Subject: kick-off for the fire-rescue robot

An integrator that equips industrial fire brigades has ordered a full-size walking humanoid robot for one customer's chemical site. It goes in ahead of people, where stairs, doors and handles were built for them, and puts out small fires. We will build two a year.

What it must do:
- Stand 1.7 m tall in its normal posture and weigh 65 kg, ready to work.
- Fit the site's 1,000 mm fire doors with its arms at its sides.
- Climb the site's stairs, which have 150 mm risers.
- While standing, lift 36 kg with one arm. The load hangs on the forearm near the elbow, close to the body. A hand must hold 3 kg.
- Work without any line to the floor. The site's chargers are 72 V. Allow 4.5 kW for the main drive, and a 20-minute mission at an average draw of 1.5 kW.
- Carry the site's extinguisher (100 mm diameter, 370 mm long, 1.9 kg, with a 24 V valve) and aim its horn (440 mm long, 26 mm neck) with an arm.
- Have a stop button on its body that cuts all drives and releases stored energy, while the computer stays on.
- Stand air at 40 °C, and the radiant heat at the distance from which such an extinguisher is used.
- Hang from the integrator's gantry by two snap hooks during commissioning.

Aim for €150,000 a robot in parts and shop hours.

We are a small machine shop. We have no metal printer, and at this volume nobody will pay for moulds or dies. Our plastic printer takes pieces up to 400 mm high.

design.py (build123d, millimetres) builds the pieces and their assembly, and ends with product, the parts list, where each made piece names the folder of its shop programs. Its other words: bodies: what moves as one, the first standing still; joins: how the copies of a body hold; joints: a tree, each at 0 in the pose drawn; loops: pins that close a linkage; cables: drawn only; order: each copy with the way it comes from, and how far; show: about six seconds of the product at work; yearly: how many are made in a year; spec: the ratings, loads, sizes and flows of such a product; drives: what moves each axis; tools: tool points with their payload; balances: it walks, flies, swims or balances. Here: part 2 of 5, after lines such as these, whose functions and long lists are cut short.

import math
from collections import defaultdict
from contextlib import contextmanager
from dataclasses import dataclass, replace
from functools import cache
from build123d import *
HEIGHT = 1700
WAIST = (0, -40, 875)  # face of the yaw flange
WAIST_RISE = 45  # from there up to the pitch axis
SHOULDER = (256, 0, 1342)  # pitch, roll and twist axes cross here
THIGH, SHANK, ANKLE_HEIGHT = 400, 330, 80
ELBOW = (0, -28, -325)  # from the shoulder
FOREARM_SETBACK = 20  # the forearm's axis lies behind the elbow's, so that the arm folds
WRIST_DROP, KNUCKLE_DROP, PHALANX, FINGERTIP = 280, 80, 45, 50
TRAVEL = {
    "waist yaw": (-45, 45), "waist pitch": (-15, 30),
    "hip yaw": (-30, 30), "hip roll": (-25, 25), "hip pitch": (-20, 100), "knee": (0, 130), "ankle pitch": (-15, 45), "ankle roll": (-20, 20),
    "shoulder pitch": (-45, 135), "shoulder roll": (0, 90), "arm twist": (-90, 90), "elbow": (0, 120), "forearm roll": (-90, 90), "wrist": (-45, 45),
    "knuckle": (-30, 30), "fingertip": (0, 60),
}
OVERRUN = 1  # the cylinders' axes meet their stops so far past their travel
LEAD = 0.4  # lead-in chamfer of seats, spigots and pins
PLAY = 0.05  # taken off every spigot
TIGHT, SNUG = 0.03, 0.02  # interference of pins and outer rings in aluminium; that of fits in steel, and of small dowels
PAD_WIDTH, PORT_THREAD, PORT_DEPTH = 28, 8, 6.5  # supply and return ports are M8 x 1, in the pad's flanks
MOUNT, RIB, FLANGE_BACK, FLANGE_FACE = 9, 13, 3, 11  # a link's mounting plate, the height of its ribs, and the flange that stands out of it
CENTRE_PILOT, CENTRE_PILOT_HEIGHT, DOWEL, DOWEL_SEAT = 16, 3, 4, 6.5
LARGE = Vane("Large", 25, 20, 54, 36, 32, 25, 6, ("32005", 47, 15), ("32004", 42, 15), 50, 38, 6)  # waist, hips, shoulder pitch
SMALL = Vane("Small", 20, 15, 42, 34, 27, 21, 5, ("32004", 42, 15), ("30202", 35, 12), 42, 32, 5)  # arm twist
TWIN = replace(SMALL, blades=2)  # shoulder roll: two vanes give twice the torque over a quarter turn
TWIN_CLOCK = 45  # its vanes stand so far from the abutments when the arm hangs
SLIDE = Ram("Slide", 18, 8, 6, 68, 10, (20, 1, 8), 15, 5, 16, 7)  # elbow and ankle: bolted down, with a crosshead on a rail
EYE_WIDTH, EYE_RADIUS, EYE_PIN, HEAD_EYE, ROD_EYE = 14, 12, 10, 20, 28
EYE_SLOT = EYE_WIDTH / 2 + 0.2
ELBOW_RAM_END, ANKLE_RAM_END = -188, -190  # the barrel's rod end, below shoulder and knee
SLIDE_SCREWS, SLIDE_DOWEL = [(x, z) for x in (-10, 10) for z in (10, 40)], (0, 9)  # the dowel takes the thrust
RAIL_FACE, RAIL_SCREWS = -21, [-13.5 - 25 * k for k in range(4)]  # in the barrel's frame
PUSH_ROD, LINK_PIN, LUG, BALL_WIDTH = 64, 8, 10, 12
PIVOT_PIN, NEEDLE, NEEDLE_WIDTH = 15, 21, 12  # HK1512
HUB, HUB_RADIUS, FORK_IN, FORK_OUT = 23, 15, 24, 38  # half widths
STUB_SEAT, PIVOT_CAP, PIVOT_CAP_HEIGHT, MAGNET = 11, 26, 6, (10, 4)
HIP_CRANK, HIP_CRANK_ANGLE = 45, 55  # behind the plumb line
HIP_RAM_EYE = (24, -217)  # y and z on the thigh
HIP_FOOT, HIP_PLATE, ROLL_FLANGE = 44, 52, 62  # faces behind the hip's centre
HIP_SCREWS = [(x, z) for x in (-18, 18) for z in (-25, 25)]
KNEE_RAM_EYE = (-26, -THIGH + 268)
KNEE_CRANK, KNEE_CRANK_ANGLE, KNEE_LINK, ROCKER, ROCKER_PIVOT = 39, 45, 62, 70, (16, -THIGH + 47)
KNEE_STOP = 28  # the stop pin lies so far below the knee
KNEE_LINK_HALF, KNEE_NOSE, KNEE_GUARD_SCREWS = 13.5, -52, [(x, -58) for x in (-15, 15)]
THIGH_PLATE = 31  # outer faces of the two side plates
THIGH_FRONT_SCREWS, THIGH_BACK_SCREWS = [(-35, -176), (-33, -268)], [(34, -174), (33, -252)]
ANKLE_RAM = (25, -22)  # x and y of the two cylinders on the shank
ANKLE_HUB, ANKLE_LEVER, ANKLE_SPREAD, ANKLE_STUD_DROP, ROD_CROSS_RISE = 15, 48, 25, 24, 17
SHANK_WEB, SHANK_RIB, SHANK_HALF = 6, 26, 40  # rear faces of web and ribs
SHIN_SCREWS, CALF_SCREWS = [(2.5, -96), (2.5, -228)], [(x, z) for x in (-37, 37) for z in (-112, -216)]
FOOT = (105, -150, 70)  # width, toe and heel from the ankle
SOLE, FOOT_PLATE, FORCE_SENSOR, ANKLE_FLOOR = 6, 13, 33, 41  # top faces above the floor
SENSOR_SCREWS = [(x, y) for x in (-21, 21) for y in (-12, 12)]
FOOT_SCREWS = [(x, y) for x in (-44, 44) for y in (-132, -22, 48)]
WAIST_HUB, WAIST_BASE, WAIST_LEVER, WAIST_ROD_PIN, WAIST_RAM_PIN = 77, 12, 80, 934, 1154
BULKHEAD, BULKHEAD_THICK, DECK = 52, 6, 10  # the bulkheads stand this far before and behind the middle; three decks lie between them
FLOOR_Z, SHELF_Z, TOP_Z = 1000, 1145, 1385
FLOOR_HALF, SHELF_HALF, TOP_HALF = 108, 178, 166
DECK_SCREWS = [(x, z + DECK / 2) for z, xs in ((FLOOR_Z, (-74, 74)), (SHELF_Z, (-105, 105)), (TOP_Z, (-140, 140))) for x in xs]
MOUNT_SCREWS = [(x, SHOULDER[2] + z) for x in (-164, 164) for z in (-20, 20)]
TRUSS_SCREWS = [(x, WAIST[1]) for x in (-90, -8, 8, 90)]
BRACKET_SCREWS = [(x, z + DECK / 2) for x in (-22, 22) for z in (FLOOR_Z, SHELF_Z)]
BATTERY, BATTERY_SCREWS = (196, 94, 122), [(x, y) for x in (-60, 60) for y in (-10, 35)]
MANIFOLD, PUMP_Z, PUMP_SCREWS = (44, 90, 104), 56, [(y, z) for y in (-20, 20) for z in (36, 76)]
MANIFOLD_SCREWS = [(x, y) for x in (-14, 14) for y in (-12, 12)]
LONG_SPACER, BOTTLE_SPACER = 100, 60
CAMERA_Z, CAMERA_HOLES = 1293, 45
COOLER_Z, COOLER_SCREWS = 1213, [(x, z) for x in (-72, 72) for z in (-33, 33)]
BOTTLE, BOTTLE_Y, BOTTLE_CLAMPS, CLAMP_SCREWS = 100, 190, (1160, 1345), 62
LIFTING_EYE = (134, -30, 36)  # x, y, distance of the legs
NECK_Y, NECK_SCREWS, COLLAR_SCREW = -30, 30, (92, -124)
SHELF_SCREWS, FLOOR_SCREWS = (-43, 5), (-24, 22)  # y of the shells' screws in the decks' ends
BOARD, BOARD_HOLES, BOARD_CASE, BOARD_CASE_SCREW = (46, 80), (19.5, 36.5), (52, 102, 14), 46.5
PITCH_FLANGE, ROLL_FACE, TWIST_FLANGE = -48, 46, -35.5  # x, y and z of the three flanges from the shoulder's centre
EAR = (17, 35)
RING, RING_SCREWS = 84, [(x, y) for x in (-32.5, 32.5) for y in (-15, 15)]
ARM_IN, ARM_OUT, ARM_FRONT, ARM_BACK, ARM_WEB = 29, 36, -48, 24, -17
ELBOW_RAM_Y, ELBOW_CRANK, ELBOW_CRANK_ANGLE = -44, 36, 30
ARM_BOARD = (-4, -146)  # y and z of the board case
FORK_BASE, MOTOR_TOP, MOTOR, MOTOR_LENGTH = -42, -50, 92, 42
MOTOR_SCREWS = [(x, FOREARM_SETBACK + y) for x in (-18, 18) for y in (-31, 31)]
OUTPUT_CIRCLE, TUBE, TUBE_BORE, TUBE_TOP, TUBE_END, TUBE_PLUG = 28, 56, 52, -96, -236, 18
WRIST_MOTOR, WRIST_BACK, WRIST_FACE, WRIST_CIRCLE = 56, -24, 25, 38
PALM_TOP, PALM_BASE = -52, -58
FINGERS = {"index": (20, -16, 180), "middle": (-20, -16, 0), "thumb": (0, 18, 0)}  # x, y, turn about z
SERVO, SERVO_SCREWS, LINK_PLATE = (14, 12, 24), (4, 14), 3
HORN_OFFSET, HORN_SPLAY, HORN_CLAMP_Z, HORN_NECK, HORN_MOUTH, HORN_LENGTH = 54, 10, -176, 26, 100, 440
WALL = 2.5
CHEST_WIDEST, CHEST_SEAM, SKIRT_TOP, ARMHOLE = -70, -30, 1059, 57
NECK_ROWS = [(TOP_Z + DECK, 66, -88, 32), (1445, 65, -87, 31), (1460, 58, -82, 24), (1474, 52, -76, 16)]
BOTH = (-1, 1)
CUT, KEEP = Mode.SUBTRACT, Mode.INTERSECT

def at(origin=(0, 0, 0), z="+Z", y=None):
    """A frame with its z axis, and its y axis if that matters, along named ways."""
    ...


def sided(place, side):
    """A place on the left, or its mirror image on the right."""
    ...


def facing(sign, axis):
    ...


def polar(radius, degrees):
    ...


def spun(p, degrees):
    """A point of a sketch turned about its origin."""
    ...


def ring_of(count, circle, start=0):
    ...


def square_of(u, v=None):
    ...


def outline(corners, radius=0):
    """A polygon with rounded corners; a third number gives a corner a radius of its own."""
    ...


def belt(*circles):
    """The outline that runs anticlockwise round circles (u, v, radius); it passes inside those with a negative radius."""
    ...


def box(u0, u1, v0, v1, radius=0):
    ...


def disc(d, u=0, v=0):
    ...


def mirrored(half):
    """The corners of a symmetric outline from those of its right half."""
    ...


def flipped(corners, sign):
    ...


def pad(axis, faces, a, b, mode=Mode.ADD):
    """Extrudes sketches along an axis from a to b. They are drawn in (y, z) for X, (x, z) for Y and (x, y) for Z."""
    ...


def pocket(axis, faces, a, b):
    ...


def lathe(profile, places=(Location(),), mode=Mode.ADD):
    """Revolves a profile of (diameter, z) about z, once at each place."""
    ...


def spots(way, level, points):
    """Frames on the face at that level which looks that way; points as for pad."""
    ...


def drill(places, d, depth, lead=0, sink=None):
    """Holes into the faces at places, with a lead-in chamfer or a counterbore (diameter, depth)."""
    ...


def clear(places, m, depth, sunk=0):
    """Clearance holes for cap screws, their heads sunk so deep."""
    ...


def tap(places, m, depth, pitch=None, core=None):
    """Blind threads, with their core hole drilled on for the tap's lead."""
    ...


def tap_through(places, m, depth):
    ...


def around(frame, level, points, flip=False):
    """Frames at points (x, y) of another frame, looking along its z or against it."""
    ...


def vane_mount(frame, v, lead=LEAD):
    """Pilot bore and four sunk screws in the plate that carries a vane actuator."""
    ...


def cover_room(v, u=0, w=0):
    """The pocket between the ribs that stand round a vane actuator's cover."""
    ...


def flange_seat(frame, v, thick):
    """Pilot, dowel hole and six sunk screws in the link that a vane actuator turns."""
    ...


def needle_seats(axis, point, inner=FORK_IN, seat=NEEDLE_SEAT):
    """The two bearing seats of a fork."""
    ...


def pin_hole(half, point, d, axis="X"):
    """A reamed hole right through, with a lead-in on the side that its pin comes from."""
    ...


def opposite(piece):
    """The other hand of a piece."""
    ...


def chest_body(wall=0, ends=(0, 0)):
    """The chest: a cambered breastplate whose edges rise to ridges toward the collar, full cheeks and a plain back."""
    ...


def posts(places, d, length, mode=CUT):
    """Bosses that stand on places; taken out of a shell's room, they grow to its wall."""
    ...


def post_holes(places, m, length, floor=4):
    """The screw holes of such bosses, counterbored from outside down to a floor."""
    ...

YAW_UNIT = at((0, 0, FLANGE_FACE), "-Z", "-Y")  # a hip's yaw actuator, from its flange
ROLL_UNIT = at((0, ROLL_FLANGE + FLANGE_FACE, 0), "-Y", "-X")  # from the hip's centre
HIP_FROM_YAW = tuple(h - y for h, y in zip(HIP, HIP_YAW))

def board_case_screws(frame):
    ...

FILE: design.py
def make_waist_truss():
    """The torso's foot: two legs on the pitch axis, which is the origin, with struts to the middle of the floor; their heels stop on the yoke."""
    top = FLOOR_Z - WAIST[2] - WAIST_RISE
    rear, front = (spun((-s * 16, WAIST_BASE - WAIST_RISE + 6), -end - s * OVERRUN) for s, end in zip(BOTH, TRAVEL["waist pitch"]))
    with BuildPart() as p:
        pad("Y", outline(mirrored([(0, top - 12, 0), (14, top - 12, 6.5), (62, 14, 6.5), (62, -WAIST_RISE, 0), (WAIST_HUB, -WAIST_RISE, 0), (WAIST_HUB, 22, 8), (100, top - 14, 8), (100, top, 0)])[1:]), -40, 40)
        pad("X", belt((*front, 6), (*rear, 6), (22, 0, -10), (12, top, 0), (-12, top, 0), (-22, 2, -10)), -110, 110, KEEP)
        pocket("Y", [outline(flipped([(22, top - 12), (62, 22), (80, top - 12)], s), 6.5) for s in BOTH], -20, 20)
        for s in BOTH:
            drill(spots(facing(s, "X"), s * WAIST_HUB, [(0, 0)]), PIVOT_PIN - TIGHT, STUB_SEAT, LEAD)
        tap(spots("+Z", top, [(x, 0) for x, _ in TRUSS_SCREWS]), 5, 8)
    return p.part


# ---------------------------------------------------------------- legs


def make_left_hip_yoke():
    """Hangs under the yaw flange, which is the origin, and holds the roll actuator behind the hip"""
    x, y, z = HIP_FROM_YAW
    face, rim = y + ROLL_FLANGE + FLANGE_FACE, LARGE.half + 6
    low, gusset, inner, outer = z - rim, 20, x - rim - 1, x + LARGE.half + 2
    with BuildPart() as p:
        pad("Z", belt((0, 0, 27), (51, 5, -20), (70, face - MOUNT - 9, -9), (x, face - MOUNT, 0), (x, face + RIB, 0), (inner, face + RIB, 0), (36, face - 14, 12)), low, gusset)
        pocket("Z", disc(104), 0, gusset)  # it turns under the pelvis plate's corner
        pad("Y", outline([(inner, low, 0), (outer, low, 7), (outer, z + rim, 7), (inner, z + rim, 12)]), face - MOUNT, face + RIB)
        pocket("Y", [cover_room(LARGE, x, z), box(x, 2 * x, z - LARGE.half - 0.5, z + LARGE.half + 0.5)], face, face + RIB)
        flange_seat(YAW_UNIT, LARGE, -low)
        vane_mount(Pos(HIP_FROM_YAW) * ROLL_UNIT, LARGE)
    return p.part


def make_right_hip_yoke():
    return opposite(make_left_hip_yoke())


def make_hip_plate():
    """Between the roll flange and the hip block"""
    with BuildPart() as p:
        pad("Y", box(-28, 28, -32, 32, 8), HIP_PLATE, ROLL_FLANGE)
        flange_seat(ROLL_UNIT, LARGE, ROLL_FLANGE - HIP_PLATE)
        drill(around(ROLL_UNIT, FLANGE_FACE, [(0, -LARGE.circle / 2)], True), DOWEL + 0.1, 6)  # the other leg's dowel
        tap_through(spots("-Y", HIP_PLATE, HIP_SCREWS), 6, ROLL_FLANGE - HIP_PLATE)
    return p.part


HIP_CRANK_PIN = polar(HIP_CRANK, HIP_CRANK_ANGLE - 90)


def make_hip_block():
    """The thigh swings on its hub; the hip's cylinder pulls on the crank below and behind it"""
    with BuildPart() as p:
        pad("X", belt((0, 0, HUB_RADIUS), (HIP_FOOT - 4.2, -HUB_RADIUS - 4.2, -4.2), (HIP_FOOT, -20, 0), (HIP_PLATE, -20, 0), (HIP_PLATE, HUB_RADIUS, 0)), -HUB, HUB)
        pad("X", belt((0, 0, HUB_RADIUS), (*HIP_CRANK_PIN, 10), (HIP_PLATE, -32, 0), (HIP_PLATE, 0, 0)), -12.5, 12.5)
        pad("Y", box(-25.5, 25.5, -32.5, 32.5, 7.5), HIP_FOOT, HIP_PLATE)
        pad("Y", disc(CENTRE_PILOT - PLAY), HIP_PLATE, HIP_PLATE + CENTRE_PILOT_HEIGHT)
        pocket("Z", box(-EYE_SLOT, EYE_SLOT, -20, ROLL_FLANGE), -40, -10.5)
        pocket("X", belt((20, 0, 5), (35, 0, 5)), -HUB, HUB)
        pin_hole(HUB, (0, 0), PIVOT_PIN - TIGHT)
        pin_hole(12.5, HIP_CRANK_PIN, EYE_PIN - TIGHT)
        clear(spots("-Y", HIP_FOOT, HIP_SCREWS), 6, HIP_PLATE - HIP_FOOT)
    return p.part


THIGH_BOARD = at((THIGH_PLATE, 0, -222), "+X", "+Z")
THIGH_BRIDGES = [(-42, -31, -70, -58), (-37, -15, -143, -106), (13, 35, -243, -206), (17, 30, -286, -274)]  # y and z, from and to
THIGH_WINDOWS = [[(-9, -27), (13, -27), (25, -88), (-25, -54)], [(-29, -63), (29, -100), (-29, -97)], [(-7, -107), (27, -109), (27, -163)], [(-7, -120), (24, -170), (-27, -170), (-27, -153), (-7, -153)],
                 [(-30, -181), (31, -181), (-30, -219)], [(7, -204), (7, -263), (-29, -263), (-29, -227)], [(-26, -274), (13, -274), (-25, -300)], [(8, -287), (18, -298), (11, -332), (-7, -374), (-22, -308)]]


def make_thigh_skeleton():
    stops = (spun((0, -KNEE_STOP), end + s * OVERRUN) for s, end in zip(BOTH, TRAVEL["knee"]))
    straight, folded = ((y, z - THIGH, -EYE_PIN / 2) for y, z in stops)  # seats for the shank's stop pin
    with BuildPart() as p:
        pad("X", belt((0, 0, 17), (-27, -60, 13), (-27, -290, 13), (-26, -THIGH, -8), (-13, -THIGH - KNEE_STOP - 1, 7), straight, (0, -THIGH, 18), folded, (*ROCKER_PIVOT, 12), (26, -250, 14), (26, -110, 14)),
            -THIGH_PLATE, THIGH_PLATE)
        pad("X", [disc(34), disc(34, 0, -THIGH)], -FORK_OUT, FORK_OUT)
        pocket("X", [outline(window, 4.5) for window in THIGH_WINDOWS], -FORK_OUT, FORK_OUT)
        levels = [40] + [z for _, _, low, high in THIGH_BRIDGES for z in (high, low)] + [-THIGH - 40]
        pocket("Y", [box(-FORK_IN, FORK_IN, low, high, 6.5) for high, low in zip(levels[::2], levels[1::2])], -50, 50)
        for front, back, low, high in THIGH_BRIDGES:
            pocket("X", [box(-60, front, low - 7, high + 7), box(back, 60, low - 7, high + 7)], -FORK_IN, FORK_IN)
        for (y, z), way in ((KNEE_RAM_EYE, -1), (HIP_RAM_EYE, 1)):
            pocket("Y", box(-EYE_SLOT, EYE_SLOT, z - way * 17, z + way * 25, 4.5), y - 12, y + 12)
            pin_hole(THIGH_PLATE, (y, z), EYE_PIN - TIGHT)
        pin_hole(THIGH_PLATE, ROCKER_PIVOT, EYE_PIN - TIGHT)
        needle_seats("X", (0, 0))
        needle_seats("X", (0, -THIGH))
        for s in BOTH:
            frame = sided(THIGH_BOARD, s)
            tap_through(spots(facing(s, "X"), s * THIGH_PLATE, THIGH_FRONT_SCREWS + THIGH_BACK_SCREWS), 4, THIGH_PLATE - FORK_IN)
            tap_through(board_case_screws(frame), 3, THIGH_PLATE - FORK_IN)
    return p.part


def make_knee_rocker():
    """Swings on the thigh at the origin, and guides the pin that the knee's rod and link share."""
    hub = FORK_IN - 0.2
    with BuildPart() as p:
        pad("X", belt((0, 0, 9.5), (0, ROCKER, 9.5)), -hub, hub)
        pad("Y", outline(mirrored([(hub, -12, 0), (hub, 12, 0), (20, 22, 8), (20, ROCKER + 12, 0)])), -12, 12, KEEP)
        pocket("Y", box(-KNEE_LINK_HALF - 0.2, KNEE_LINK_HALF + 0.2, 17, ROCKER + 30, 6.5), -12, 12)
        pin_hole(hub, (0, 0), EYE_PIN + 2)
        pin_hole(20, (0, ROCKER), EYE_PIN - TIGHT)
    return p.part


def make_knee_link():
    """From the shank's crank at the origin to the rocker's pin."""
    with BuildPart() as p:
        pad("X", belt((0, 0, 9), (0, KNEE_LINK, 10.5)), -KNEE_LINK_HALF, KNEE_LINK_HALF)
        pocket("Y", [box(-EYE_SLOT, EYE_SLOT, -20, 35, 4.5), box(-EYE_SLOT, EYE_SLOT, KNEE_LINK - 15, KNEE_LINK + 20, 4.5)], -12, 12)
        pin_hole(KNEE_LINK_HALF, (0, 0), EYE_PIN - TIGHT)
        pin_hole(KNEE_LINK_HALF, (0, KNEE_LINK), EYE_PIN + 2)
    return p.part


KNEE_CRANK_PIN = polar(KNEE_CRANK, 90 + KNEE_CRANK_ANGLE)
ANKLE_RAMS = [at((s * ANKLE_RAM[0], ANKLE_RAM[1], ANKLE_RAM_END), "+Z", "-Y") for s in BOTH]


def slide_mount(frame, thick):
    """Screw holes for a bolted cylinder and its rail, in a web whose rear face lies that far behind the rod."""
    clear([frame * place for place in spots("-Y", -thick, SLIDE_SCREWS)], 4, thick - SLIDE.back)
    drill([frame * place for place in spots("-Y", -thick, [SLIDE_DOWEL])], 6.1, thick - SLIDE.back)
    clear([frame * place for place in spots("-Y", -thick, [(0, z) for z in RAIL_SCREWS])], 4, thick + RAIL_FACE)


def make_shank_skeleton():
    seat, rail, end = ANKLE_RAM[1] + SLIDE.back, ANKLE_RAM[1] - RAIL_FACE, 34 - SHANK
    bulge = lambda x, out, short: [(x, -124 - short, 8), (x + out, -140 - short, 8), (x + out, -190 + short, 8), (x, -206 + short, 8)]  # the ribs pass round the cylinders' screws
    with BuildPart() as p:
        pad("X", belt((0, 0, HUB_RADIUS), (-21, -30, -6), (KNEE_NOSE, -48, 0), (KNEE_NOSE, -68, 0), (seat - 6.5, -77, -6.5), (seat, ANKLE_RAM_END, 0), (rail, ANKLE_RAM_END, 0), (rail, end, 0),
                      (0, -SHANK, HUB_RADIUS), (SHANK_RIB - 20, -270, 20), (SHANK_RIB - 20, -92, 20), (25, -46, -10)), -SHANK_HALF - 3, SHANK_HALF + 3)
        pad("Y", outline(mirrored([(HUB, 20, 0), (HUB, -70, 8), (SHANK_HALF, -84, 6), *bulge(SHANK_HALF, 3, 0), (SHANK_HALF, -238, 8), (FORK_OUT, -250, 8), (FORK_OUT, -SHANK - 20, 0)])), -60, 40, KEEP)
        pad("X", belt((0, 0, HUB_RADIUS), (*KNEE_CRANK_PIN, 10.5), (-HUB_RADIUS - 6.5, -7.5, -6.5), (-HUB_RADIUS, -12, 0)), -EYE_WIDTH / 2, EYE_WIDTH / 2)
        pocket("X", outline([(-8, -36), (-38, -60), (16, -65)], 6.5), -HUB, HUB)
        pocket("Y", outline(mirrored([(SHANK_HALF - 6, -86, 6.5), *bulge(SHANK_HALF - 6, 5, 2), (SHANK_HALF - 6, -238, 8), (FORK_OUT - 6, -250, 8), (FORK_OUT - 6, end + 6, 6.5)])), SHANK_WEB, 40)
        pocket("Y", box(-FORK_IN, FORK_IN, -SHANK - 40, end, 6.5), -40, 40)
        pocket("Y", box(-8, 8, end - 1, end + 7), SHANK_WEB, 40)
        pocket("Y", [box(-7, 7, -138, -92, 6.5), box(-14, 14, -240, -198, 6.5), box(-14, 14, -278, -248, 6.5)], -40, 40)
        for frame in ANKLE_RAMS:
            slide_mount(frame, SHANK_WEB - ANKLE_RAM[1])
        pin_hole(HUB, (0, 0), PIVOT_PIN - TIGHT)
        pin_hole(HUB, (0, -KNEE_STOP), EYE_PIN - TIGHT)
        pin_hole(EYE_WIDTH / 2, KNEE_CRANK_PIN, EYE_PIN + 2)
        needle_seats("X", (0, -SHANK))
        tap(spots("-Y", KNEE_NOSE, KNEE_GUARD_SCREWS), 4, 7)
        tap(spots("+Y", SHANK_RIB, CALF_SCREWS), 3, 7)
        for s in BOTH:
            tap(spots(facing(s, "X"), s * SHANK_HALF, SHIN_SCREWS), 4, 7)
    return p.part


def make_knee_guard():
    """The arch in front of the knee."""
    with BuildPart() as p:
        pad("Y", outline(mirrored([(24, -66, 4), (35, -44, 10), (34, 22, 26)])), KNEE_NOSE - 4, KNEE_NOSE)
        pocket("Y", outline(mirrored([(21, -50, 4), (29, -41, 8), (28, 15, 20)])), -70, 0)
        clear(spots("-Y", KNEE_NOSE - 4, KNEE_GUARD_SCREWS), 4, 4)
    return p.part


def make_ankle_cross():
    """Two horns stop its pitch on the shank's web, and two heels stop the foot's roll"""
    (down, up), roll = TRAVEL["ankle pitch"], TRAVEL["ankle roll"][1]
    front, rear = (lambda y, z, face=face, turn=turn: spun((face + y, z), turn) for face, turn in ((ANKLE_RAM[1] - RAIL_FACE, up + OVERRUN), (SHANK_WEB, down - OVERRUN)))
    x, z = spun((16, ANKLE_FLOOR - ANKLE_HEIGHT + 5), roll + OVERRUN)
    with BuildPart() as p:
        pad("Z", box(-HUB, HUB, -ANKLE_HUB, ANKLE_HUB), -13, 13)
        pad("X", belt((*front(-4, 40), 4), (-ANKLE_HUB - 4.3, 12.5, -4.3), (-ANKLE_HUB, 11, 0), (ANKLE_HUB, 11, 0), (ANKLE_HUB + 4.3, 14, -4.3), (*rear(4, 40), 4), (*rear(-4.3, 28), -4.3), (*front(4.3, 32), -4.3)), -6, 6)
        pad("Y", belt((-x, z, 5), (0, -30, -11), (x, z, 5), (18, -16.6, -3.5), (19, -13, 0), (19, 0, 0), (-19, 0, 0), (-19, -13, 0), (-18, -16.6, -3.5)), -6, 6)
        for s in BOTH:
            drill([at((s * HUB, 0, 0), facing(s, "X")), at((0, s * ANKLE_HUB, 0), facing(s, "Y"))], PIVOT_PIN - TIGHT, STUB_SEAT, LEAD)
    return p.part


def make_rod_cross():
    """The cross joint at a push rod's foot: it rolls on a pin of the ankle base, and the rod pitches on its lug."""
    with BuildPart() as p:
        pad("X", belt((0, ROD_CROSS_RISE, 7.8), (-7.8, 0, 0), (7.8, 0, 0)), -LUG / 2, LUG / 2)
        pad("Y", disc(16), -7.8, 7.8)
        pin_hole(LUG / 2, (0, ROD_CROSS_RISE), LINK_PIN + 2)
        pin_hole(7.8, (0, 0), LINK_PIN + 2, "Y")
    return p.part


def make_ankle_base():
    """The black block on the foot: fork for the roll axis, which is the origin, and seats for the push rods' cross joints."""
    floor, under, out = ANKLE_FLOOR - ANKLE_HEIGHT, FORCE_SENSOR - ANKLE_HEIGHT, ANKLE_HUB + 1 + FORK_OUT - FORK_IN
    half, nose = ANKLE_SPREAD + 8, -ANKLE_LEVER - 14
    with BuildPart() as p:
        pad("Z", box(-half, half, nose, out), under, floor)
        for s in BOTH:
            pad("Y", belt((0, 0, 14), (-14, floor, 0), (14, floor, 0)), s * (ANKLE_HUB + 1), s * out)
        for a, b in ((nose, -ANKLE_LEVER - 8), (8 - ANKLE_LEVER, -out)):
            pad("Y", outline(mirrored([(half, floor, 0), (half, 8 - ANKLE_STUD_DROP, 7)])), a, b)
        pad("Z", outline(mirrored([(21, -out - 2, 0), (21, -out, 0), (14, -out, 6.5), (14, -ANKLE_HUB - 1, 0)])), floor, 8 - ANKLE_STUD_DROP)
        needle_seats("Y", (0, 0), ANKLE_HUB + 1)
        drill(spots("-Y", nose, [(s * ANKLE_SPREAD, -ANKLE_STUD_DROP) for s in BOTH]), LINK_PIN - TIGHT, -out - nose, LEAD)
        clear(spots("+Z", floor, SENSOR_SCREWS), 5, floor - under)
    return p.part


def foot_outline(inside=0):
    width, toe, heel = FOOT
    return box(inside - width / 2, width / 2 - inside, toe + inside, heel - inside, 12 - inside)


def make_foot_plate():
    """Under the ankle, on the floor's level."""
    with BuildPart() as p:
        pad("Z", foot_outline(WALL + 0.3), SOLE, FOOT_PLATE)
        pocket("Z", [box(a, b, c, d, 7) for a, b in ((-38, -4), (4, 38)) for c, d in ((-138, -100), (44, 60))], SOLE + 2, FOOT_PLATE)
        clear(spots("-Z", SOLE, SENSOR_SCREWS), 5, FOOT_PLATE - SOLE, 4)
        tap_through(spots("+Z", FOOT_PLATE, FOOT_SCREWS), 3, FOOT_PLATE - SOLE)
    return p.part


def make_sole():
    with BuildPart() as p:
        pad("Z", foot_outline(1), 0, SOLE)
        drill(spots("+Z", SOLE, SENSOR_SCREWS), 11, SOLE)
    return p.part


# ---------------------------------------------------------------- arms

PITCH_UNIT = at((PITCH_FLANGE - FLANGE_FACE, 0, 0), "+X", "-Z")  # the three actuators, from the shoulder's centre
SWING_UNIT = at((0, ROLL_FACE - FLANGE_FACE, 0), "+Y", "+X")
SWING_FLANGE = SWING_UNIT * Rot(0, 0, TWIN_CLOCK)
TWIST_UNIT = at((0, 0, TWIST_FLANGE - FLANGE_FACE), "+Z", "+Y")
RING_UNDER = TWIST_FLANGE - FLANGE_FACE
ELBOW_RAM = at((0, ELBOW_RAM_Y, ELBOW_RAM_END), "+Z", "-Y")
ARM_CASE = at((-ARM_OUT, *ARM_BOARD), "-X", "-Z")
ELBOW_CRANK_PIN = polar(ELBOW_CRANK, -90 - ELBOW_CRANK_ANGLE)


def make_shoulder_mount():
    """Holds the pitch actuator between the chest's bulkheads"""
    face, screw = PITCH_FLANGE - FLANGE_FACE, MOUNT_SCREWS[-1][0] - SHOULDER[0]
    half = [(face + MOUNT, 40, 5), (face - 14, BULKHEAD, 8), (screw - 8, BULKHEAD, 0), (screw - 8, 40, 0), (face - 12, 40, 8), (face, 37, 4.5)]
    with BuildPart() as p:
        pad("Z", outline(half + [(x, -y, r) for x, y, r in reversed(half)]), -LARGE.half, LARGE.half)
        pad("X", outline(mirrored([(32, -32, 0), (BULKHEAD + 1, -26, 0), (BULKHEAD + 1, 26, 0), (32, 32, 0)])), -120, 0, KEEP)
        vane_mount(PITCH_UNIT, LARGE)
        for s in BOTH:
            tap_through(spots(facing(s, "Y"), s * BULKHEAD, [(screw, z - SHOULDER[2]) for _, z in MOUNT_SCREWS[:2]]), 5, BULKHEAD - 40)
    return p.part


def make_left_shoulder_bracket():
    """From the pitch flange round the back of the shoulder to the roll flange; the ear on top guides a lead."""
    inner, back = PITCH_FLANGE + 10, ROLL_FACE + 12
    with BuildPart() as p:
        pad("X", belt((0, 0, 30), (back, -30, 0), (back, 30, 0)), PITCH_FLANGE, inner)
        pad("Y", belt((0, 0, 27), (*EAR, 8), (-6, 44, -14), (inner, 30, 0), (inner, -30, 0)), ROLL_FACE, back)
        flange_seat(PITCH_UNIT, LARGE, inner - PITCH_FLANGE)
        flange_seat(SWING_FLANGE, TWIN, back - ROLL_FACE)
        drill(spots("+Y", back, [EAR]), 7, back - ROLL_FACE)
    return p.part


def make_right_shoulder_bracket():
    return opposite(make_left_shoulder_bracket())


def make_shoulder_yoke():
    """Carries the roll actuator between two ribs, and turns the twist actuator's flange."""
    face, half = ROLL_FACE - FLANGE_FACE, SMALL.half + 9
    front = -SMALL.flange / 2 - 1
    with BuildPart() as p:
        pad("Y", outline(mirrored([(half, TWIST_FLANGE, 0), (half, 2, 10), (SMALL.half - 1, SMALL.half + 1.5, 8)])), front, face + MOUNT)
        pad("X", outline([(front, TWIST_FLANGE), (front, -24), (14, -24, 12), (face, -2, 8), (face, half), (face + MOUNT, half), (face + MOUNT, TWIST_FLANGE)]), -half, half, KEEP)
        pad("Z", outline(mirrored([(16, front, 10), (half, -4, 14), (half, face + MOUNT, 0)])), TWIST_FLANGE, half, KEEP)
        pocket("Y", cover_room(SMALL), front, face)
        vane_mount(SWING_UNIT, SMALL, 0)
        flange_seat(TWIST_UNIT, SMALL, 9)
    return p.part


def make_arm_ring():
    with BuildPart() as p:
        pad("Z", disc(RING), RING_UNDER, RING_UNDER + MOUNT)
        vane_mount(TWIST_UNIT, SMALL)
        clear(spots("+Z", RING_UNDER + MOUNT, RING_SCREWS), 4, MOUNT, 4.2)
    return p.part


ARM_WINDOWS = [[(-30, -93), (-12, -62), (10, -93)], [(-6, -61), (17, -61), (17, -92)], [(-22, -106), (17, -106), (17, -134), (-22, -126)], [(-11, -134), (17, -143), (-11, -176)], [(17, -152), (17, -186), (-11, -186)],
               [(-11, -199), (16, -199), (-11, -250)], [(-42, -109), (-31, -109), (-31, -154), (-42, -154)], [(-42, -169), (-31, -169), (-31, -194), (-42, -194)]]


def make_upper_arm_frame():
    _, y, z = ELBOW
    seat, rail, web, waist, lug = ELBOW_RAM_Y + SLIDE.back, ELBOW_RAM_Y - RAIL_FACE, -136, -228, 14.5
    lower = [(ARM_IN, waist + 2, 6.5), (lug, waist - 36, 6.5), (lug, z - 50, 0)]
    heel = spun((26, FORK_BASE + 7), OVERRUN)  # stops the straight elbow on the fork's base
    notch = [a - b for a, b in zip(spun(ELBOW_CRANK_PIN, -TRAVEL["elbow"][1] - OVERRUN), polar(12 - LINK_PIN / 2, 10))]  # stops the folded one on the crank's pin
    braces = [(ARM_IN, -30, 0), (ARM_IN, -92, 3.5), (15, -97, 2), (15, -103, 2), (ARM_IN, -100, 3.5), (ARM_IN, -159, 3.5), (15, -159, 2), (15, -164, 2), (ARM_IN, -164, 3.5),
              (ARM_IN, -216, 3.5), (15, -198, 1), (15, -206, 1), (ARM_IN, waist + 3, 3.5), *lower[1:]]
    with BuildPart() as p:
        pad("X", belt((ARM_BACK, RING_UNDER, 0), (-ARM_BACK, RING_UNDER, 0), (ARM_FRONT + 12, -88, 12), (ARM_FRONT + 12, -262, 12), (y + notch[0], z + notch[1], -12), (y, z, 13), (y + heel[0], z + heel[1], 7), (y + 27, z + 8, -12), (ARM_BACK - 20, -205, 20)), -ARM_OUT, ARM_OUT)
        pad("Y", outline(mirrored([(ARM_OUT, -30, 0), (ARM_OUT, waist, 12), (HUB, waist - 34, 12), (HUB, z - 50, 0)])), -60, 40, KEEP)
        pocket("Y", outline(mirrored(braces)), -60, seat)
        pocket("Y", outline(mirrored([(12, ELBOW_RAM_END, 0), (lug, ELBOW_RAM_END, 3.5), (lug, z, 0)])[1:-1]), -60, rail)
        pocket("Y", outline(mirrored([(ARM_IN, -30, 0), *lower])), ARM_WEB, 40)
        pocket("Y", box(-ARM_IN, ARM_IN, web, -20, 6.5), seat, 40)
        pocket("Y", box(-lug, lug, z - 60, ELBOW_RAM_END - 103, 6.5), -60, 40)
        pocket("Y", [box(s * 15.8, s * 28.5, -196, -168, 6.3) for s in BOTH], -60, 40)
        pocket("X", [outline(window, 3.5) for window in ARM_WINDOWS], -ARM_OUT, ARM_OUT)
        slide_mount(ELBOW_RAM, ARM_WEB - ELBOW_RAM_Y)
        pin_hole(HUB, (y, z), PIVOT_PIN - TIGHT)
        tap(spots("+Z", RING_UNDER, RING_SCREWS), 4, 9)
        for s in BOTH:
            tap_through(board_case_screws(sided(ARM_CASE, s)), 3, ARM_OUT - ARM_IN)
    return p.part


def make_forearm_fork():
    """Swings on the elbow, which is the origin, and carries the forearm's actuator."""
    with BuildPart() as p:
        pad("Z", belt((0, FOREARM_SETBACK, MOTOR / 2 - 6), (-30, -20, 0), (30, -20, 0)), MOTOR_TOP, FORK_BASE)
        pad("X", belt((0, 0, 14), (*ELBOW_CRANK_PIN, 8), (-26.5, FORK_BASE - 4, -6.5), (-20, MOTOR_TOP, 0), (34, MOTOR_TOP, 0), (34, FORK_BASE, 0), (33, FORK_BASE + 6.5, -6.5)), -30, 30)
        pad("X", disc(28), -FORK_OUT, FORK_OUT)
        pocket("Z", [box(s * 11.5, s * FORK_IN, -40, 50) for s in BOTH] + [box(-FORK_IN, FORK_IN, -10, 50)], FORK_BASE, 20)
        pocket("Z", box(-FORK_IN, FORK_IN, -40, 0), ELBOW_CRANK_PIN[1] + 8, 20)
        pocket("Z", [disc(26, 0, FOREARM_SETBACK + 8), box(-BALL_WIDTH / 2 - 0.05, BALL_WIDTH / 2 + 0.05, -40, -5, 4.5)], MOTOR_TOP, 0)
        needle_seats("X", (0, 0))
        pin_hole(30, ELBOW_CRANK_PIN, LINK_PIN - TIGHT)
        clear(spots("+Z", FORK_BASE, MOTOR_SCREWS), 4, FORK_BASE - MOTOR_TOP)
    return p.part


def forearm_flange_profile():
    top, plug = MOTOR_TOP - MOTOR_LENGTH, TUBE_BORE - 0.1
    return [(plug - 2 * LEAD, TUBE_TOP - TUBE_PLUG), (plug, TUBE_TOP - TUBE_PLUG + LEAD), (plug, TUBE_TOP), (TUBE + 1, TUBE_TOP), (TUBE + 1, top)], [(14, top), (14, top - 6), (42, top - 6), (42, TUBE_TOP - TUBE_PLUG)]


def make_forearm_flange():
    top = MOTOR_TOP - MOTOR_LENGTH
    with BuildPart() as p:
        lathe(sum(forearm_flange_profile(), []))
        clear(spots("+Z", top, ring_of(4, OUTPUT_CIRCLE, 45)), 4, 6)
        tap_through([frame * Pos(0, 0, (TUBE_BORE - TUBE) / 2) for frame in TUBE_SCREWS], 3, 6)
    return p.part


TUBE_SCREWS = [at((0, s * TUBE / 2, TUBE_TOP - 10), facing(s, "Y")) for s in BOTH]
GAUNTLET_SCREWS = [at((0, s * 29, TUBE_END - 4), facing(s, "Y")) for s in BOTH]


def make_wrist_bracket():
    """Bonded into the tube's end; its cheek carries the wrist's actuator"""
    with BuildPart() as p:
        pad("Z", disc(TUBE_BORE - 0.1), TUBE_END, TUBE_END + TUBE_PLUG)
        pad("Z", box(-30, 30, -29, 29, 6), TUBE_END - 8, TUBE_END)
        pad("X", belt((0, -WRIST_DROP, 23), (23, TUBE_END - 8, 0), (-23, TUBE_END - 8, 0)), -30, WRIST_BACK)
        pocket("Z", disc(36), TUBE_END - 8, 0)
        clear(spots("-X", -30, [(y, z - WRIST_DROP) for y, z in ring_of(4, WRIST_CIRCLE, 45)]), 3, 6)
        tap(GAUNTLET_SCREWS, 3, 7)
    return p.part


HAND_SCREWS = [at((s * 31, 6, PALM_BASE + 3), facing(s, "X")) for s in BOTH]


def finger_frame(name):
    x, y, turn = FINGERS[name]
    return Pos(x, y, -KNUCKLE_DROP) * Rot(0, 0, turn)


def make_palm():
    """Turns on the wrist, which is the origin; a fin for each finger's servo hangs under it"""
    back = -SERVO[0] / 2
    with BuildPart() as p:
        pad("Z", box(-31, 31, -26, 26, 4), PALM_BASE, PALM_TOP)
        pad("X", belt((0, 0, 21), (-21, PALM_TOP, 0), (21, PALM_TOP, 0)), WRIST_FACE, 31)
        pocket("X", box(-12, 12, PALM_TOP + 7, -24, 5), 0, 40)
        pocket("Z", disc(12, 0, -3), PALM_BASE, PALM_TOP)
        for name in FINGERS:
            frame = finger_frame(name)
            add(Solid.make_box(LINK_PLATE, SERVO[1], PALM_BASE + KNUCKLE_DROP, Plane((back - LINK_PLATE, -SERVO[1] / 2, 0))).moved(frame))
            clear([frame * place for place in spots("-X", back - LINK_PLATE, [(0, z) for z in SERVO_SCREWS])], 2, LINK_PLATE)
        clear(spots("+X", 31, ring_of(4, OUTPUT_CIRCLE, 45)), 3, 31 - WRIST_FACE)
        tap(HAND_SCREWS, 3, 7)
    return p.part


HORN_FACE = SERVO[0] / 2 + 1.5  # of a finger servo's output
HORN_SCREWS = [(s * 3.7, 0) for s in BOTH]


def make_phalanx():
    with BuildPart() as p:
        pad("X", belt((0, 0, 7.5), (0, -PHALANX, 7)), HORN_FACE, HORN_FACE + LINK_PLATE)
        clear(spots("+X", HORN_FACE + LINK_PLATE, HORN_SCREWS + [(0, z - PHALANX) for z in SERVO_SCREWS]), 2, LINK_PLATE)
    return p.part


def make_fingertip():
    face = -SERVO[0] / 2
    with BuildPart() as p:
        pad("X", belt((0, 0, 7.5), (0, 6 - FINGERTIP, 6)), face - LINK_PLATE, HORN_FACE + 1)
        pad("Y", outline([(face - LINK_PLATE, 9, 0), (face - LINK_PLATE, -FINGERTIP, 6), (HORN_FACE - 1, -FINGERTIP, 7), (HORN_FACE + 1, -12, 2), (face, -12, 0), (face, 9, 0)]), -10, 10, KEEP)
        clear(spots("-X", face - LINK_PLATE, HORN_SCREWS), 2, LINK_PLATE)
    return p.part


HORN_CLAMP_SCREW = at((-TUBE / 2 - 6.5, -12, 0), "-Y")


def make_horn_clamp():
    """One screw draws both rings shut, on the forearm's tube and on the horn's neck."""
    with BuildPart() as p:
        pad("Z", belt((0, 0, TUBE / 2 + 4), (-36, 23, -8), (-HORN_OFFSET, 0, HORN_NECK / 2 + 5.5), (-36, -23, -8)), -8, 8)
        pocket("Z", [disc(TUBE), disc(HORN_NECK, -HORN_OFFSET), box(-HORN_OFFSET, 0, -1.5, 1.5)], -8, 8)
        clear([HORN_CLAMP_SCREW * Pos(0, 0, 10)], 4, 22, 10)
        tap_through([HORN_CLAMP_SCREW * Pos(0, 0, -12)], 4, 22)
    return p.part


# ---------------------------------------------------------------- chest frame


def deck(face, z, windows):
    """A plate between the bulkheads, tapped in both edges for them."""
    with BuildPart() as p:
        pad("Z", face, z, z + DECK)
        pocket("Z", windows, z, z + DECK)
        for s in BOTH:
            tap(spots(facing(s, "Y"), s * BULKHEAD, [c for c in DECK_SCREWS if c[1] == z + DECK / 2]), 5, 10)
        if z < TOP_Z:
            tap(spots("-Y", -BULKHEAD, [c for c in BRACKET_SCREWS if c[1] == z + DECK / 2]), 5, 12)
    return p.part


def shell_screws(half, ys, z):
    return [at((s * half, y, z + DECK / 2), facing(s, "X")) for y in ys for s in BOTH]

def make_floor_deck():
    with BuildPart() as p:
        add(deck(box(-FLOOR_HALF, FLOOR_HALF, -BULKHEAD, BULKHEAD, 2), FLOOR_Z, [box(-50, 50, -28, 36, 8)] + [box(s * 70, s * 92, -26, 36, 6) for s in BOTH]))
        clear(spots("+Z", FLOOR_Z + DECK, TRUSS_SCREWS + BATTERY_SCREWS), 5, DECK)
        tap(shell_screws(FLOOR_HALF, FLOOR_SCREWS, FLOOR_Z), 4, 8)
    return p.part


def make_shelf_deck():
    with BuildPart() as p:
        add(deck(outline(mirrored([(SHELF_HALF, -BULKHEAD, 2), (SHELF_HALF, 14, 6), (130, BULKHEAD, 6)])), SHELF_Z, [box(s * 32, s * 96, -38, 38, 8) for s in BOTH] + [outline(flipped([(106, -36), (163, -36), (163, 8), (124, 36), (106, 36)], s), 6) for s in BOTH]))
        clear(spots("+Z", SHELF_Z + DECK, MANIFOLD_SCREWS), 5, DECK)
        tap(shell_screws(SHELF_HALF, SHELF_SCREWS, SHELF_Z), 4, 8)
    return p.part


EYE_LEGS = [(s * LIFTING_EYE[0] + t * LIFTING_EYE[2] / 2, LIFTING_EYE[1]) for s in BOTH for t in BOTH]
NECK_HOLES = [(x, NECK_Y + y) for x, y in square_of(NECK_SCREWS)]
IMU_SCREWS = [(x, NECK_Y) for x in (-16, 16)]


def make_top_deck():
    x, y = COLLAR_SCREW
    with BuildPart() as p:
        add(deck(outline(mirrored([(x + 10, y - 10, 8), (x + 10, -BULKHEAD, 0), (TOP_HALF, -BULKHEAD, 2), (TOP_HALF, 0, 10), (TOP_HALF - 14, BULKHEAD, 2)])), TOP_Z,
                 [box(-80, 80, y + 2, -84, 10), box(-40, 40, 12, 40, 8)] + [box(s * 52, s * 100, -40, 38, 8) for s in BOTH] + [box(s * 110, s * 146, -14, 34, 8) for s in BOTH]))
        clear(spots("+Z", TOP_Z + DECK, EYE_LEGS), 8, DECK)
        clear(spots("+Z", TOP_Z + DECK, NECK_HOLES), 3, DECK)
        tap_through(spots("+Z", TOP_Z + DECK, [(s * x, y) for s in BOTH] + IMU_SCREWS), 4, DECK)
    return p.part


PLATE_FACE = BULKHEAD + BULKHEAD_THICK
CHEST_BOARD, SAFETY_BOARD = (at((s * 96, -PLATE_FACE, 1330), "-Y", "+X") for s in BOTH)
CAMERA_SPACERS = [(s * CAMERA_HOLES / 2, CAMERA_Z) for s in BOTH]
COOLER_SPACERS = [(x, COOLER_Z + z) for x, z in COOLER_SCREWS]
BOTTLE_SPACERS = [(s * CLAMP_SCREWS, z) for z in BOTTLE_CLAMPS for s in BOTH]
# Units on the rear bulkhead: x and z of the middle, then width, height and depth
REAR_UNITS = {"Computer": (0, 1092, 150, 96, 34), "Pump drive": (84, 1238, 80, 104, 36), "Converter": (-84, 1208, 80, 56, 22), "Contactor": (-84, 1276, 60, 44, 36)}


def unit_screws(name):
    """Where a unit's ears are screwed down, from its middle."""
    _, _, width, height, _ = REAR_UNITS[name]
    return square_of(width / 2 + 6, height / 2 - 8)


def bulkhead(y, windows):
    top = TOP_Z + DECK
    with BuildPart() as p:
        pad("Y", outline(mirrored([(104, FLOOR_Z, 4), (122, 1140, 30), (146, 1180, 30), (150, 1290, 20), (172, 1312, 6), (172, 1366, 6), (148, top, 4), (112, top, 2), (108, TOP_Z - 0.2, 2)])), y, y + BULKHEAD_THICK)
        pocket("Y", [box(-24, 24, 1164, 1266, 8)] + [outline(flipped(w, s), 7) for w in windows for s in BOTH], -100, 100)
        clear(spots("+Y", y + BULKHEAD_THICK, DECK_SCREWS + MOUNT_SCREWS), 5, BULKHEAD_THICK)
    return p.part


def make_front_bulkhead():
    with BuildPart() as p:
        add(bulkhead(-PLATE_FACE, [[(32, 1018), (92, 1018), (32, 1112)], [(96, 1032), (108, 1134), (32, 1134)], [(34, 1166), (62, 1166), (62, 1280), (34, 1280)], [(82, 1166), (118, 1166), (132, 1186), (134, 1258)],
                                   [(82, 1186), (136, 1280), (136, 1296), (82, 1296)], [(6, 1304), (40, 1304), (40, 1372), (6, 1372)], [(60, 1308), (132, 1308), (132, 1372), (60, 1372)]]))
        clear(spots("-Y", -PLATE_FACE, BRACKET_SCREWS), 5, BULKHEAD_THICK)
        clear(spots("-Y", -PLATE_FACE, CAMERA_SPACERS), 3, BULKHEAD_THICK)
        tap_through(spots("-Y", -PLATE_FACE, COOLER_SPACERS), 4, BULKHEAD_THICK)
        tap_through(board_case_screws(CHEST_BOARD) + board_case_screws(SAFETY_BOARD), 3, BULKHEAD_THICK)
    return p.part


def make_rear_bulkhead():
    with BuildPart() as p:
        add(bulkhead(BULKHEAD, [[(6, 1018), (90, 1018), (90, 1040), (72, 1044), (6, 1118)], [(72, 1058), (72, 1136), (6, 1136)], [(56, 1174), (114, 1174), (114, 1290), (56, 1290)],
                                [(6, 1280), (36, 1280), (36, 1304), (50, 1310), (50, 1372), (6, 1372)], [(74, 1306), (148, 1306), (148, 1372), (74, 1372)]]))
        tap_through(spots("+Y", PLATE_FACE, BOTTLE_SPACERS), 5, BULKHEAD_THICK)
        tap_through(spots("+Y", PLATE_FACE, [(x - u, z + v) for name, (x, z, *_) in REAR_UNITS.items() for u, v in unit_screws(name)]), 4, BULKHEAD_THICK)
    return p.part


def make_waist_bracket():
    """Takes the thrust of the waist's cylinder into floor and shelf."""
    y, face = WAIST[1] - WAIST_LEVER, -PLATE_FACE - 8
    with BuildPart() as p:
        pad("Y", outline(mirrored([(28, FLOOR_Z, 4), (28, FLOOR_Z + 14, 6), (15, FLOOR_Z + 26, 6.5), (15, SHELF_Z - 16, 6.5), (28, SHELF_Z - 4, 6), (28, SHELF_Z + 14, 4)])), face, -PLATE_FACE)
        pad("X", belt((y, WAIST_RAM_PIN, 11), (y + 16, WAIST_RAM_PIN - 19, -8), (face - 8, FLOOR_Z + 34, 0), (face - 6.6, FLOOR_Z + 22, -6.5), (face, FLOOR_Z + 20, 0), (-PLATE_FACE, FLOOR_Z + 20, 0), (-PLATE_FACE, SHELF_Z + 14, 0), (face, SHELF_Z + 14, 0)), -15, 15)
        pocket("Z", box(-EYE_SLOT, EYE_SLOT, y - 30, y + 20, 6.5), WAIST_RAM_PIN - 24, HEIGHT)
        pocket("X", outline([(face - 3, 1148), (y + 27, 1148), (face - 3, 1070)], 4.5), -15, 15)
        pin_hole(15, (y, WAIST_RAM_PIN), EYE_PIN - TIGHT)
        clear(spots("-Y", face, BRACKET_SCREWS), 5, 8)
    return p.part


# Ports of the manifold's front (return) and rear (supply) faces: height, thread, pitch
RETURN_PORTS = {"Vent valve": (22, 14, 1.5), "Hose union": (44, 12, 1.5), "lower": (60, 8, 1), "upper": (74, 8, 1), "Relief valve": (91, 14, 1.5)}
SUPPLY_PORTS = {"Hose union": (22, 12, 1.5), "lower": (37, 8, 1), "Filter": (PUMP_Z + 2, 16, 1.5), "upper": (91, 8, 1)}
MANIFOLD_GALLERIES = [(0, s * 31) for s in BOTH]
PORT_CORE, NOSE, NOSE_DEPTH = 18, 8, 25
PUMP_PORTS = [(0, 0, 10), (16, 2, 6)]  # suction and delivery: place on the pump's face, and bore


def make_manifold():
    """Return gallery and reservoir to the pump; pump through filter and check valve to the supply gallery and accumulator; relief and vent valves bridge the galleries."""
    x, y, z = MANIFOLD[0] / 2, MANIFOLD[1] / 2, MANIFOLD[2]
    with BuildPart() as p:
        pad("Z", box(-x, x, -y, y, 2), 0, z)
        for way, level, ports in (("-Y", -y, RETURN_PORTS), ("+Y", y, SUPPLY_PORTS)):
            for height, m, pitch in ports.values():
                tap(spots(way, level, [(0, height)]), m, 9 if m > 8 else PORT_DEPTH, pitch, PORT_CORE)
        drill(spots("-Y", -y, [(0, RETURN_PORTS["lower"][0])]), PORT_THREAD - 1, y)  # on to the suction bore, between reservoir and pump
        drill(spots("+Z", z, MANIFOLD_GALLERIES), 6, z)
        bridges = [(0, RETURN_PORTS[name][0]) for name in ("Vent valve", "Relief valve")]
        drill(spots("+Y", y, bridges), 6, 2 * y)
        drill(spots("-Y", -y, bridges) + spots("+Y", y, [(0, SUPPLY_PORTS["Filter"][0])]), NOSE, NOSE_DEPTH + 7)  # each cartridge's nose seals here, beyond the gallery
        for (u, v, d), depth in zip(PUMP_PORTS, (2 * x, x + 2)):
            drill(spots("+X", x, [(u, PUMP_Z + v)]), d, depth, sink=(d + 3, 1.2))
        tap(spots("-X", -x, [(0, PUMP_Z)]), 16, 9, 1.5)
        tap([at((0, 0, z))], 14, 8, 1.5, 13)
        clear(spots("-X", -x, PUMP_SCREWS), 6, 2 * x, 6.5)
        tap(spots("-Z", 0, MANIFOLD_SCREWS), 5, 10)
    return p.part


CLAMP_FOOT = 131


def make_bottle_clamp():
    """A slit ring with a foot, for the extinguisher."""
    r, back = BOTTLE / 2 + 4, BOTTLE_Y + BOTTLE / 2 + 4
    with BuildPart() as p:
        half = [(CLAMP_SCREWS + 6, CLAMP_FOOT + 2, 2), (CLAMP_SCREWS + 6, CLAMP_FOOT + 5, 2), (42, CLAMP_FOOT + 13.5, -6.5)], [(13, back + 2, -3), (8, back + 11, 2)]
        pad("Z", belt(*half[0], (0, BOTTLE_Y, r), *half[1], *flipped(half[1], -1)[::-1], (0, BOTTLE_Y, r), *flipped(half[0], -1)[::-1]), -6, 6)
        pocket("Z", [disc(BOTTLE, 0, BOTTLE_Y), box(-1.5, 1.5, BOTTLE_Y, back + 20)], -6, 6)
        clear(spots("+Y", CLAMP_FOOT + 7, [(s * CLAMP_SCREWS, 0) for s in BOTH]), 5, 7)
        clear([at((10, back + 6, 0), "+X")], 5, 10)
        tap_through([at((0, back + 6, 0), "+X")], 5, 10)
    return p.part


EYE_ROD, EYE_HEIGHT, EYE_THREAD = 8, 120, 32  # straight legs, from their ends


def make_lifting_eye():
    r = LIFTING_EYE[2] / 2
    with BuildPart() as p:
        with BuildLine(Plane.XZ) as path:
            Line((-r, 0), (-r, EYE_HEIGHT))
            RadiusArc((-r, EYE_HEIGHT), (0, EYE_HEIGHT + r), r)
            RadiusArc((0, EYE_HEIGHT + r), (r, EYE_HEIGHT), r)
            Line((r, EYE_HEIGHT), (r, 0))
        sweep(disc(EYE_ROD, -r, 0), path.line)
    return p.part


# ---------------------------------------------------------------- boards

BOARD_UNDER, BOARD_THICK = 8.4, 1.6  # a board hangs in its case with its parts toward the link
BOARD_CORNER, BOARD_HOLE = 2, 2.4
VALVE_SOCKET_ROW, SAFETY_SOCKET_ROW = (-24.6, -12.6, 12.6, 24.6), (-27.2, -18.2, -10.5, 12.2, 23.8)  # along the board's edge, the bus in the middle


def make_board_case():
    """A tray that is screwed to a link with its open side down; the plugs go in through the notch."""
    x, y, z = BOARD_CASE[0] / 2, BOARD_CASE[1] / 2, BOARD_CASE[2]
    with BuildPart() as p:
        pad("Z", box(-x, x, -y, y, 3), 0, z)
        pocket("Z", box(2 - x, x - 2, -BOARD[1] / 2 - 1, BOARD[1] / 2 + 1, 2), 0, z - 2)
        pad("Z", [disc(7, *c) for c in square_of(*BOARD_HOLES)], BOARD_UNDER, z - 2)
        pocket("X", box(-31, 31, 0, BOARD_UNDER - BOARD_THICK), 0, x)
        drill(spots("-Z", BOARD_UNDER, square_of(*BOARD_HOLES)), 1.7, z - BOARD_UNDER)
        clear(spots("+Z", z, [(0, s * BOARD_CASE_SCREW) for s in BOTH]), 3, z, 8)
    return p.part


def bare_board():
    with BuildPart() as p:
        pad("Z", box(-BOARD[0] / 2, BOARD[0] / 2, -BOARD[1] / 2, BOARD[1] / 2, BOARD_CORNER), 0, BOARD_THICK)
        drill(spots("+Z", BOARD_THICK, square_of(*BOARD_HOLES)), BOARD_HOLE, BOARD_THICK)
    return p.part


def make_valve_board():
    return bare_board()


def make_safety_board():
    return bare_board()


# ---------------------------------------------------------------- shells

CAMERA_FACE = -PLATE_FACE - LONG_SPACER - 25
BELLY = Plane((0, -170, 985), x_dir=(1, 0, 0), z_dir=(0, -1, -0.18))  # the floor of the belly's recess
BELLY_HEIGHT = 140
SHELF_POSTS, FLOOR_POSTS = shell_screws(SHELF_HALF, SHELF_SCREWS, SHELF_Z), shell_screws(FLOOR_HALF, FLOOR_SCREWS, FLOOR_Z)
COLLAR_POSTS = spots("+Z", TOP_Z + DECK, [(s * COLLAR_SCREW[0], COLLAR_SCREW[1]) for s in BOTH])
CONTROLS = {name: at((x, 128, z), "+Y") for name, x, z in (("Stop button", -92, 1300), ("Main switch", 92, 1300), ("Charge socket", 92, 1258))}  # on the back
LOOP_HOLE = (72, 1028)  # y and z where the two main hoses leave the skirts
PRINT_TURN, THIGH_TURN, BLUNT = 38, 50, 0.3  # the chest's halves and the thigh's shell lie across the printer's bed


def belly_outline(grow):
    return outline(mirrored([(90 + grow, -20, 0), (76 + grow, BELLY_HEIGHT + grow, 15 + grow)]))


def chest_recesses(grow):
    """The scoop under the chin, the camera's eye socket and the belly's recess."""
    scoop = Solid.make_loft([Plane.XY.offset(z) * outline(mirrored([(half + grow, -190, 0), (half - 8 + grow, back + grow, 14 + grow)])).outer_wire() for z, half, back in ((1404 - grow, 64, -130), (1456, 88, -96))], ruled=True)
    socket = Solid.make_loft([Plane.XZ.offset(-y) * box(-half - grow, half + grow, low - grow, 1311 + grow, 11 + grow).outer_wire() for y, half, low in ((CAMERA_FACE - 3 + grow, 52, 1275), (-225, 62, 1250))], ruled=True)
    belly = Solid.extrude(BELLY.offset(-grow) * belly_outline(grow), BELLY.z_dir * 60)
    return [scoop, socket, belly]


def grille():
    """Two rows of five triangles, the outer ones clipped."""
    holes = []
    for row in BOTH:
        for k in range(-2, 3):
            x, near, far = 29 * k, 3, 24
            corners = [(x - 22, far), (x + 22, far), (x, near)] if k % 2 else [(x - 22, near), (x + 22, near), (x, far)]
            if abs(k) == 2:
                corners = flipped([(36, near), (77, near), (73, 15), (59, far)], k // 2)
            holes.append(outline([(u, COOLER_Z + row * v) for u, v in corners], 1))
    return holes


@cache
def chest_shell():
    """The whole chest, before it is parted into front, back and skirts."""
    with BuildPart() as room:
        add(chest_body(WALL, (-1, WALL)))
        add(chest_recesses(WALL), mode=CUT)
        posts(SHELF_POSTS + FLOOR_POSTS, 14, 60)
        posts(COLLAR_POSTS, 14, 70)
        posts(spots("+Y", PLATE_FACE + BOTTLE_SPACER, BOTTLE_SPACERS), 16, 20)
        posts([place * Pos(0, 0, -14) for place in CONTROLS.values()], 30, 20)
    with BuildPart() as p:
        add(chest_body())
        add(room.part, mode=CUT)
        posts(spots("+Y", PLATE_FACE + BOTTLE_SPACER, BOTTLE_SPACERS), 14, CLAMP_FOOT - PLATE_FACE - BOTTLE_SPACER, Mode.ADD)
        posts([place * Pos(0, 0, -10) for place in CONTROLS.values()], 28, 10, Mode.ADD)
        add(chest_recesses(0), mode=CUT)
        add(Solid.extrude(BELLY.offset(-10) * belly_outline(-9), BELLY.z_dir * 12), mode=CUT)
        pocket("Y", grille() + [box(-47, 47, CAMERA_Z - 14, CAMERA_Z + 14, 12)], -240, -170)
        pocket("X", disc(2 * ARMHOLE, *SHOULDER[1:]), 168, 230)
        pocket("X", disc(2 * ARMHOLE, *SHOULDER[1:]), -168, -230)
        pocket("Z", box(-67, 67, NECK_ROWS[0][2] - 1, NECK_ROWS[0][3] + 1, 52), 1430, HEIGHT)
        pocket("Z", [disc(EYE_ROD + 4, *c) for c in EYE_LEGS], TOP_Z + DECK, HEIGHT)
        post_holes(SHELF_POSTS + FLOOR_POSTS, 4, 60)
        post_holes(COLLAR_POSTS, 4, 70, 24)
        clear(spots("+Y", CLAMP_FOOT, BOTTLE_SPACERS), 5, 20)
        drill([place * Pos(0, 0, 5) for place in CONTROLS.values()], 16.4, 25)
        drill([at((s * 160, *LOOP_HOLE), facing(s, "X")) for s in BOTH], 28, 70)
        drill([at((0, 120, 1416), "+Y")], 6, 45)  # for the extinguisher's lead
    return p.part


def turned_for_bed(part, axis, angle, corners):
    """Turned to lie across the printer's bed, with its outermost sharp corners taken off"""
    turned = part.rotate(axis, angle)
    reach = turned.bounding_box()
    with BuildPart() as p:
        add(turned)
        for sign, along in corners:
            s, edge = (1, getattr(reach.max, along)) if sign == "+" else (-1, getattr(reach.min, along))
            pocket(along, box(-HEIGHT, HEIGHT, -HEIGHT, HEIGHT), edge - s * BLUNT, edge + s)
    return p.part


def chest_half(front, back, corners):
    """Printed in parts, as the printer's room is 400 high"""
    with BuildPart() as half:
        add(chest_shell())
        pad("Z", box(-250, 250, front, back), SKIRT_TOP, HEIGHT, KEEP)
    return turned_for_bed(half.part, Axis.Z, PRINT_TURN, corners)


def make_chest_front():
    return chest_half(-250, CHEST_SEAM - 0.15, ["-X", "+Y"])


def make_chest_back():
    return chest_half(CHEST_SEAM + 0.15, 200, ["+X", "-Y"])


def make_left_skirt():
    with BuildPart() as half:
        add(chest_shell())
        pad("Z", box(0.15, 250, -250, 200), 900, SKIRT_TOP - 0.2, KEEP)
    return turned_for_bed(half.part, Axis.Z, 0, ["-Y"])


def make_right_skirt():
    return opposite(make_left_skirt())


def make_belly_panel():
    """In the frame of the belly's recess: a raised shield over a stepped lower band."""
    with BuildPart() as p:
        pad("Z", belly_outline(-0.4), 0, 3)
        pad("Z", box(-100, 100, 9, 200), 0, 3, KEEP)
        pad("Z", outline(mirrored([(84, 9, 0), (80, 50, 0)])), 3, 5)
        pad("Z", outline(mirrored([(32, 60, 5), (44, 104, 3), (48, 128, 2)])), 3, 6)
        pocket("Z", outline(mirrored([(26, 66, 3), (36, 102, 2)])), 4.5, 6)
    return p.part


HEAD_FULL, NECK_FULL, VISOR_PITCH = 0.72, 0.6, 7.5
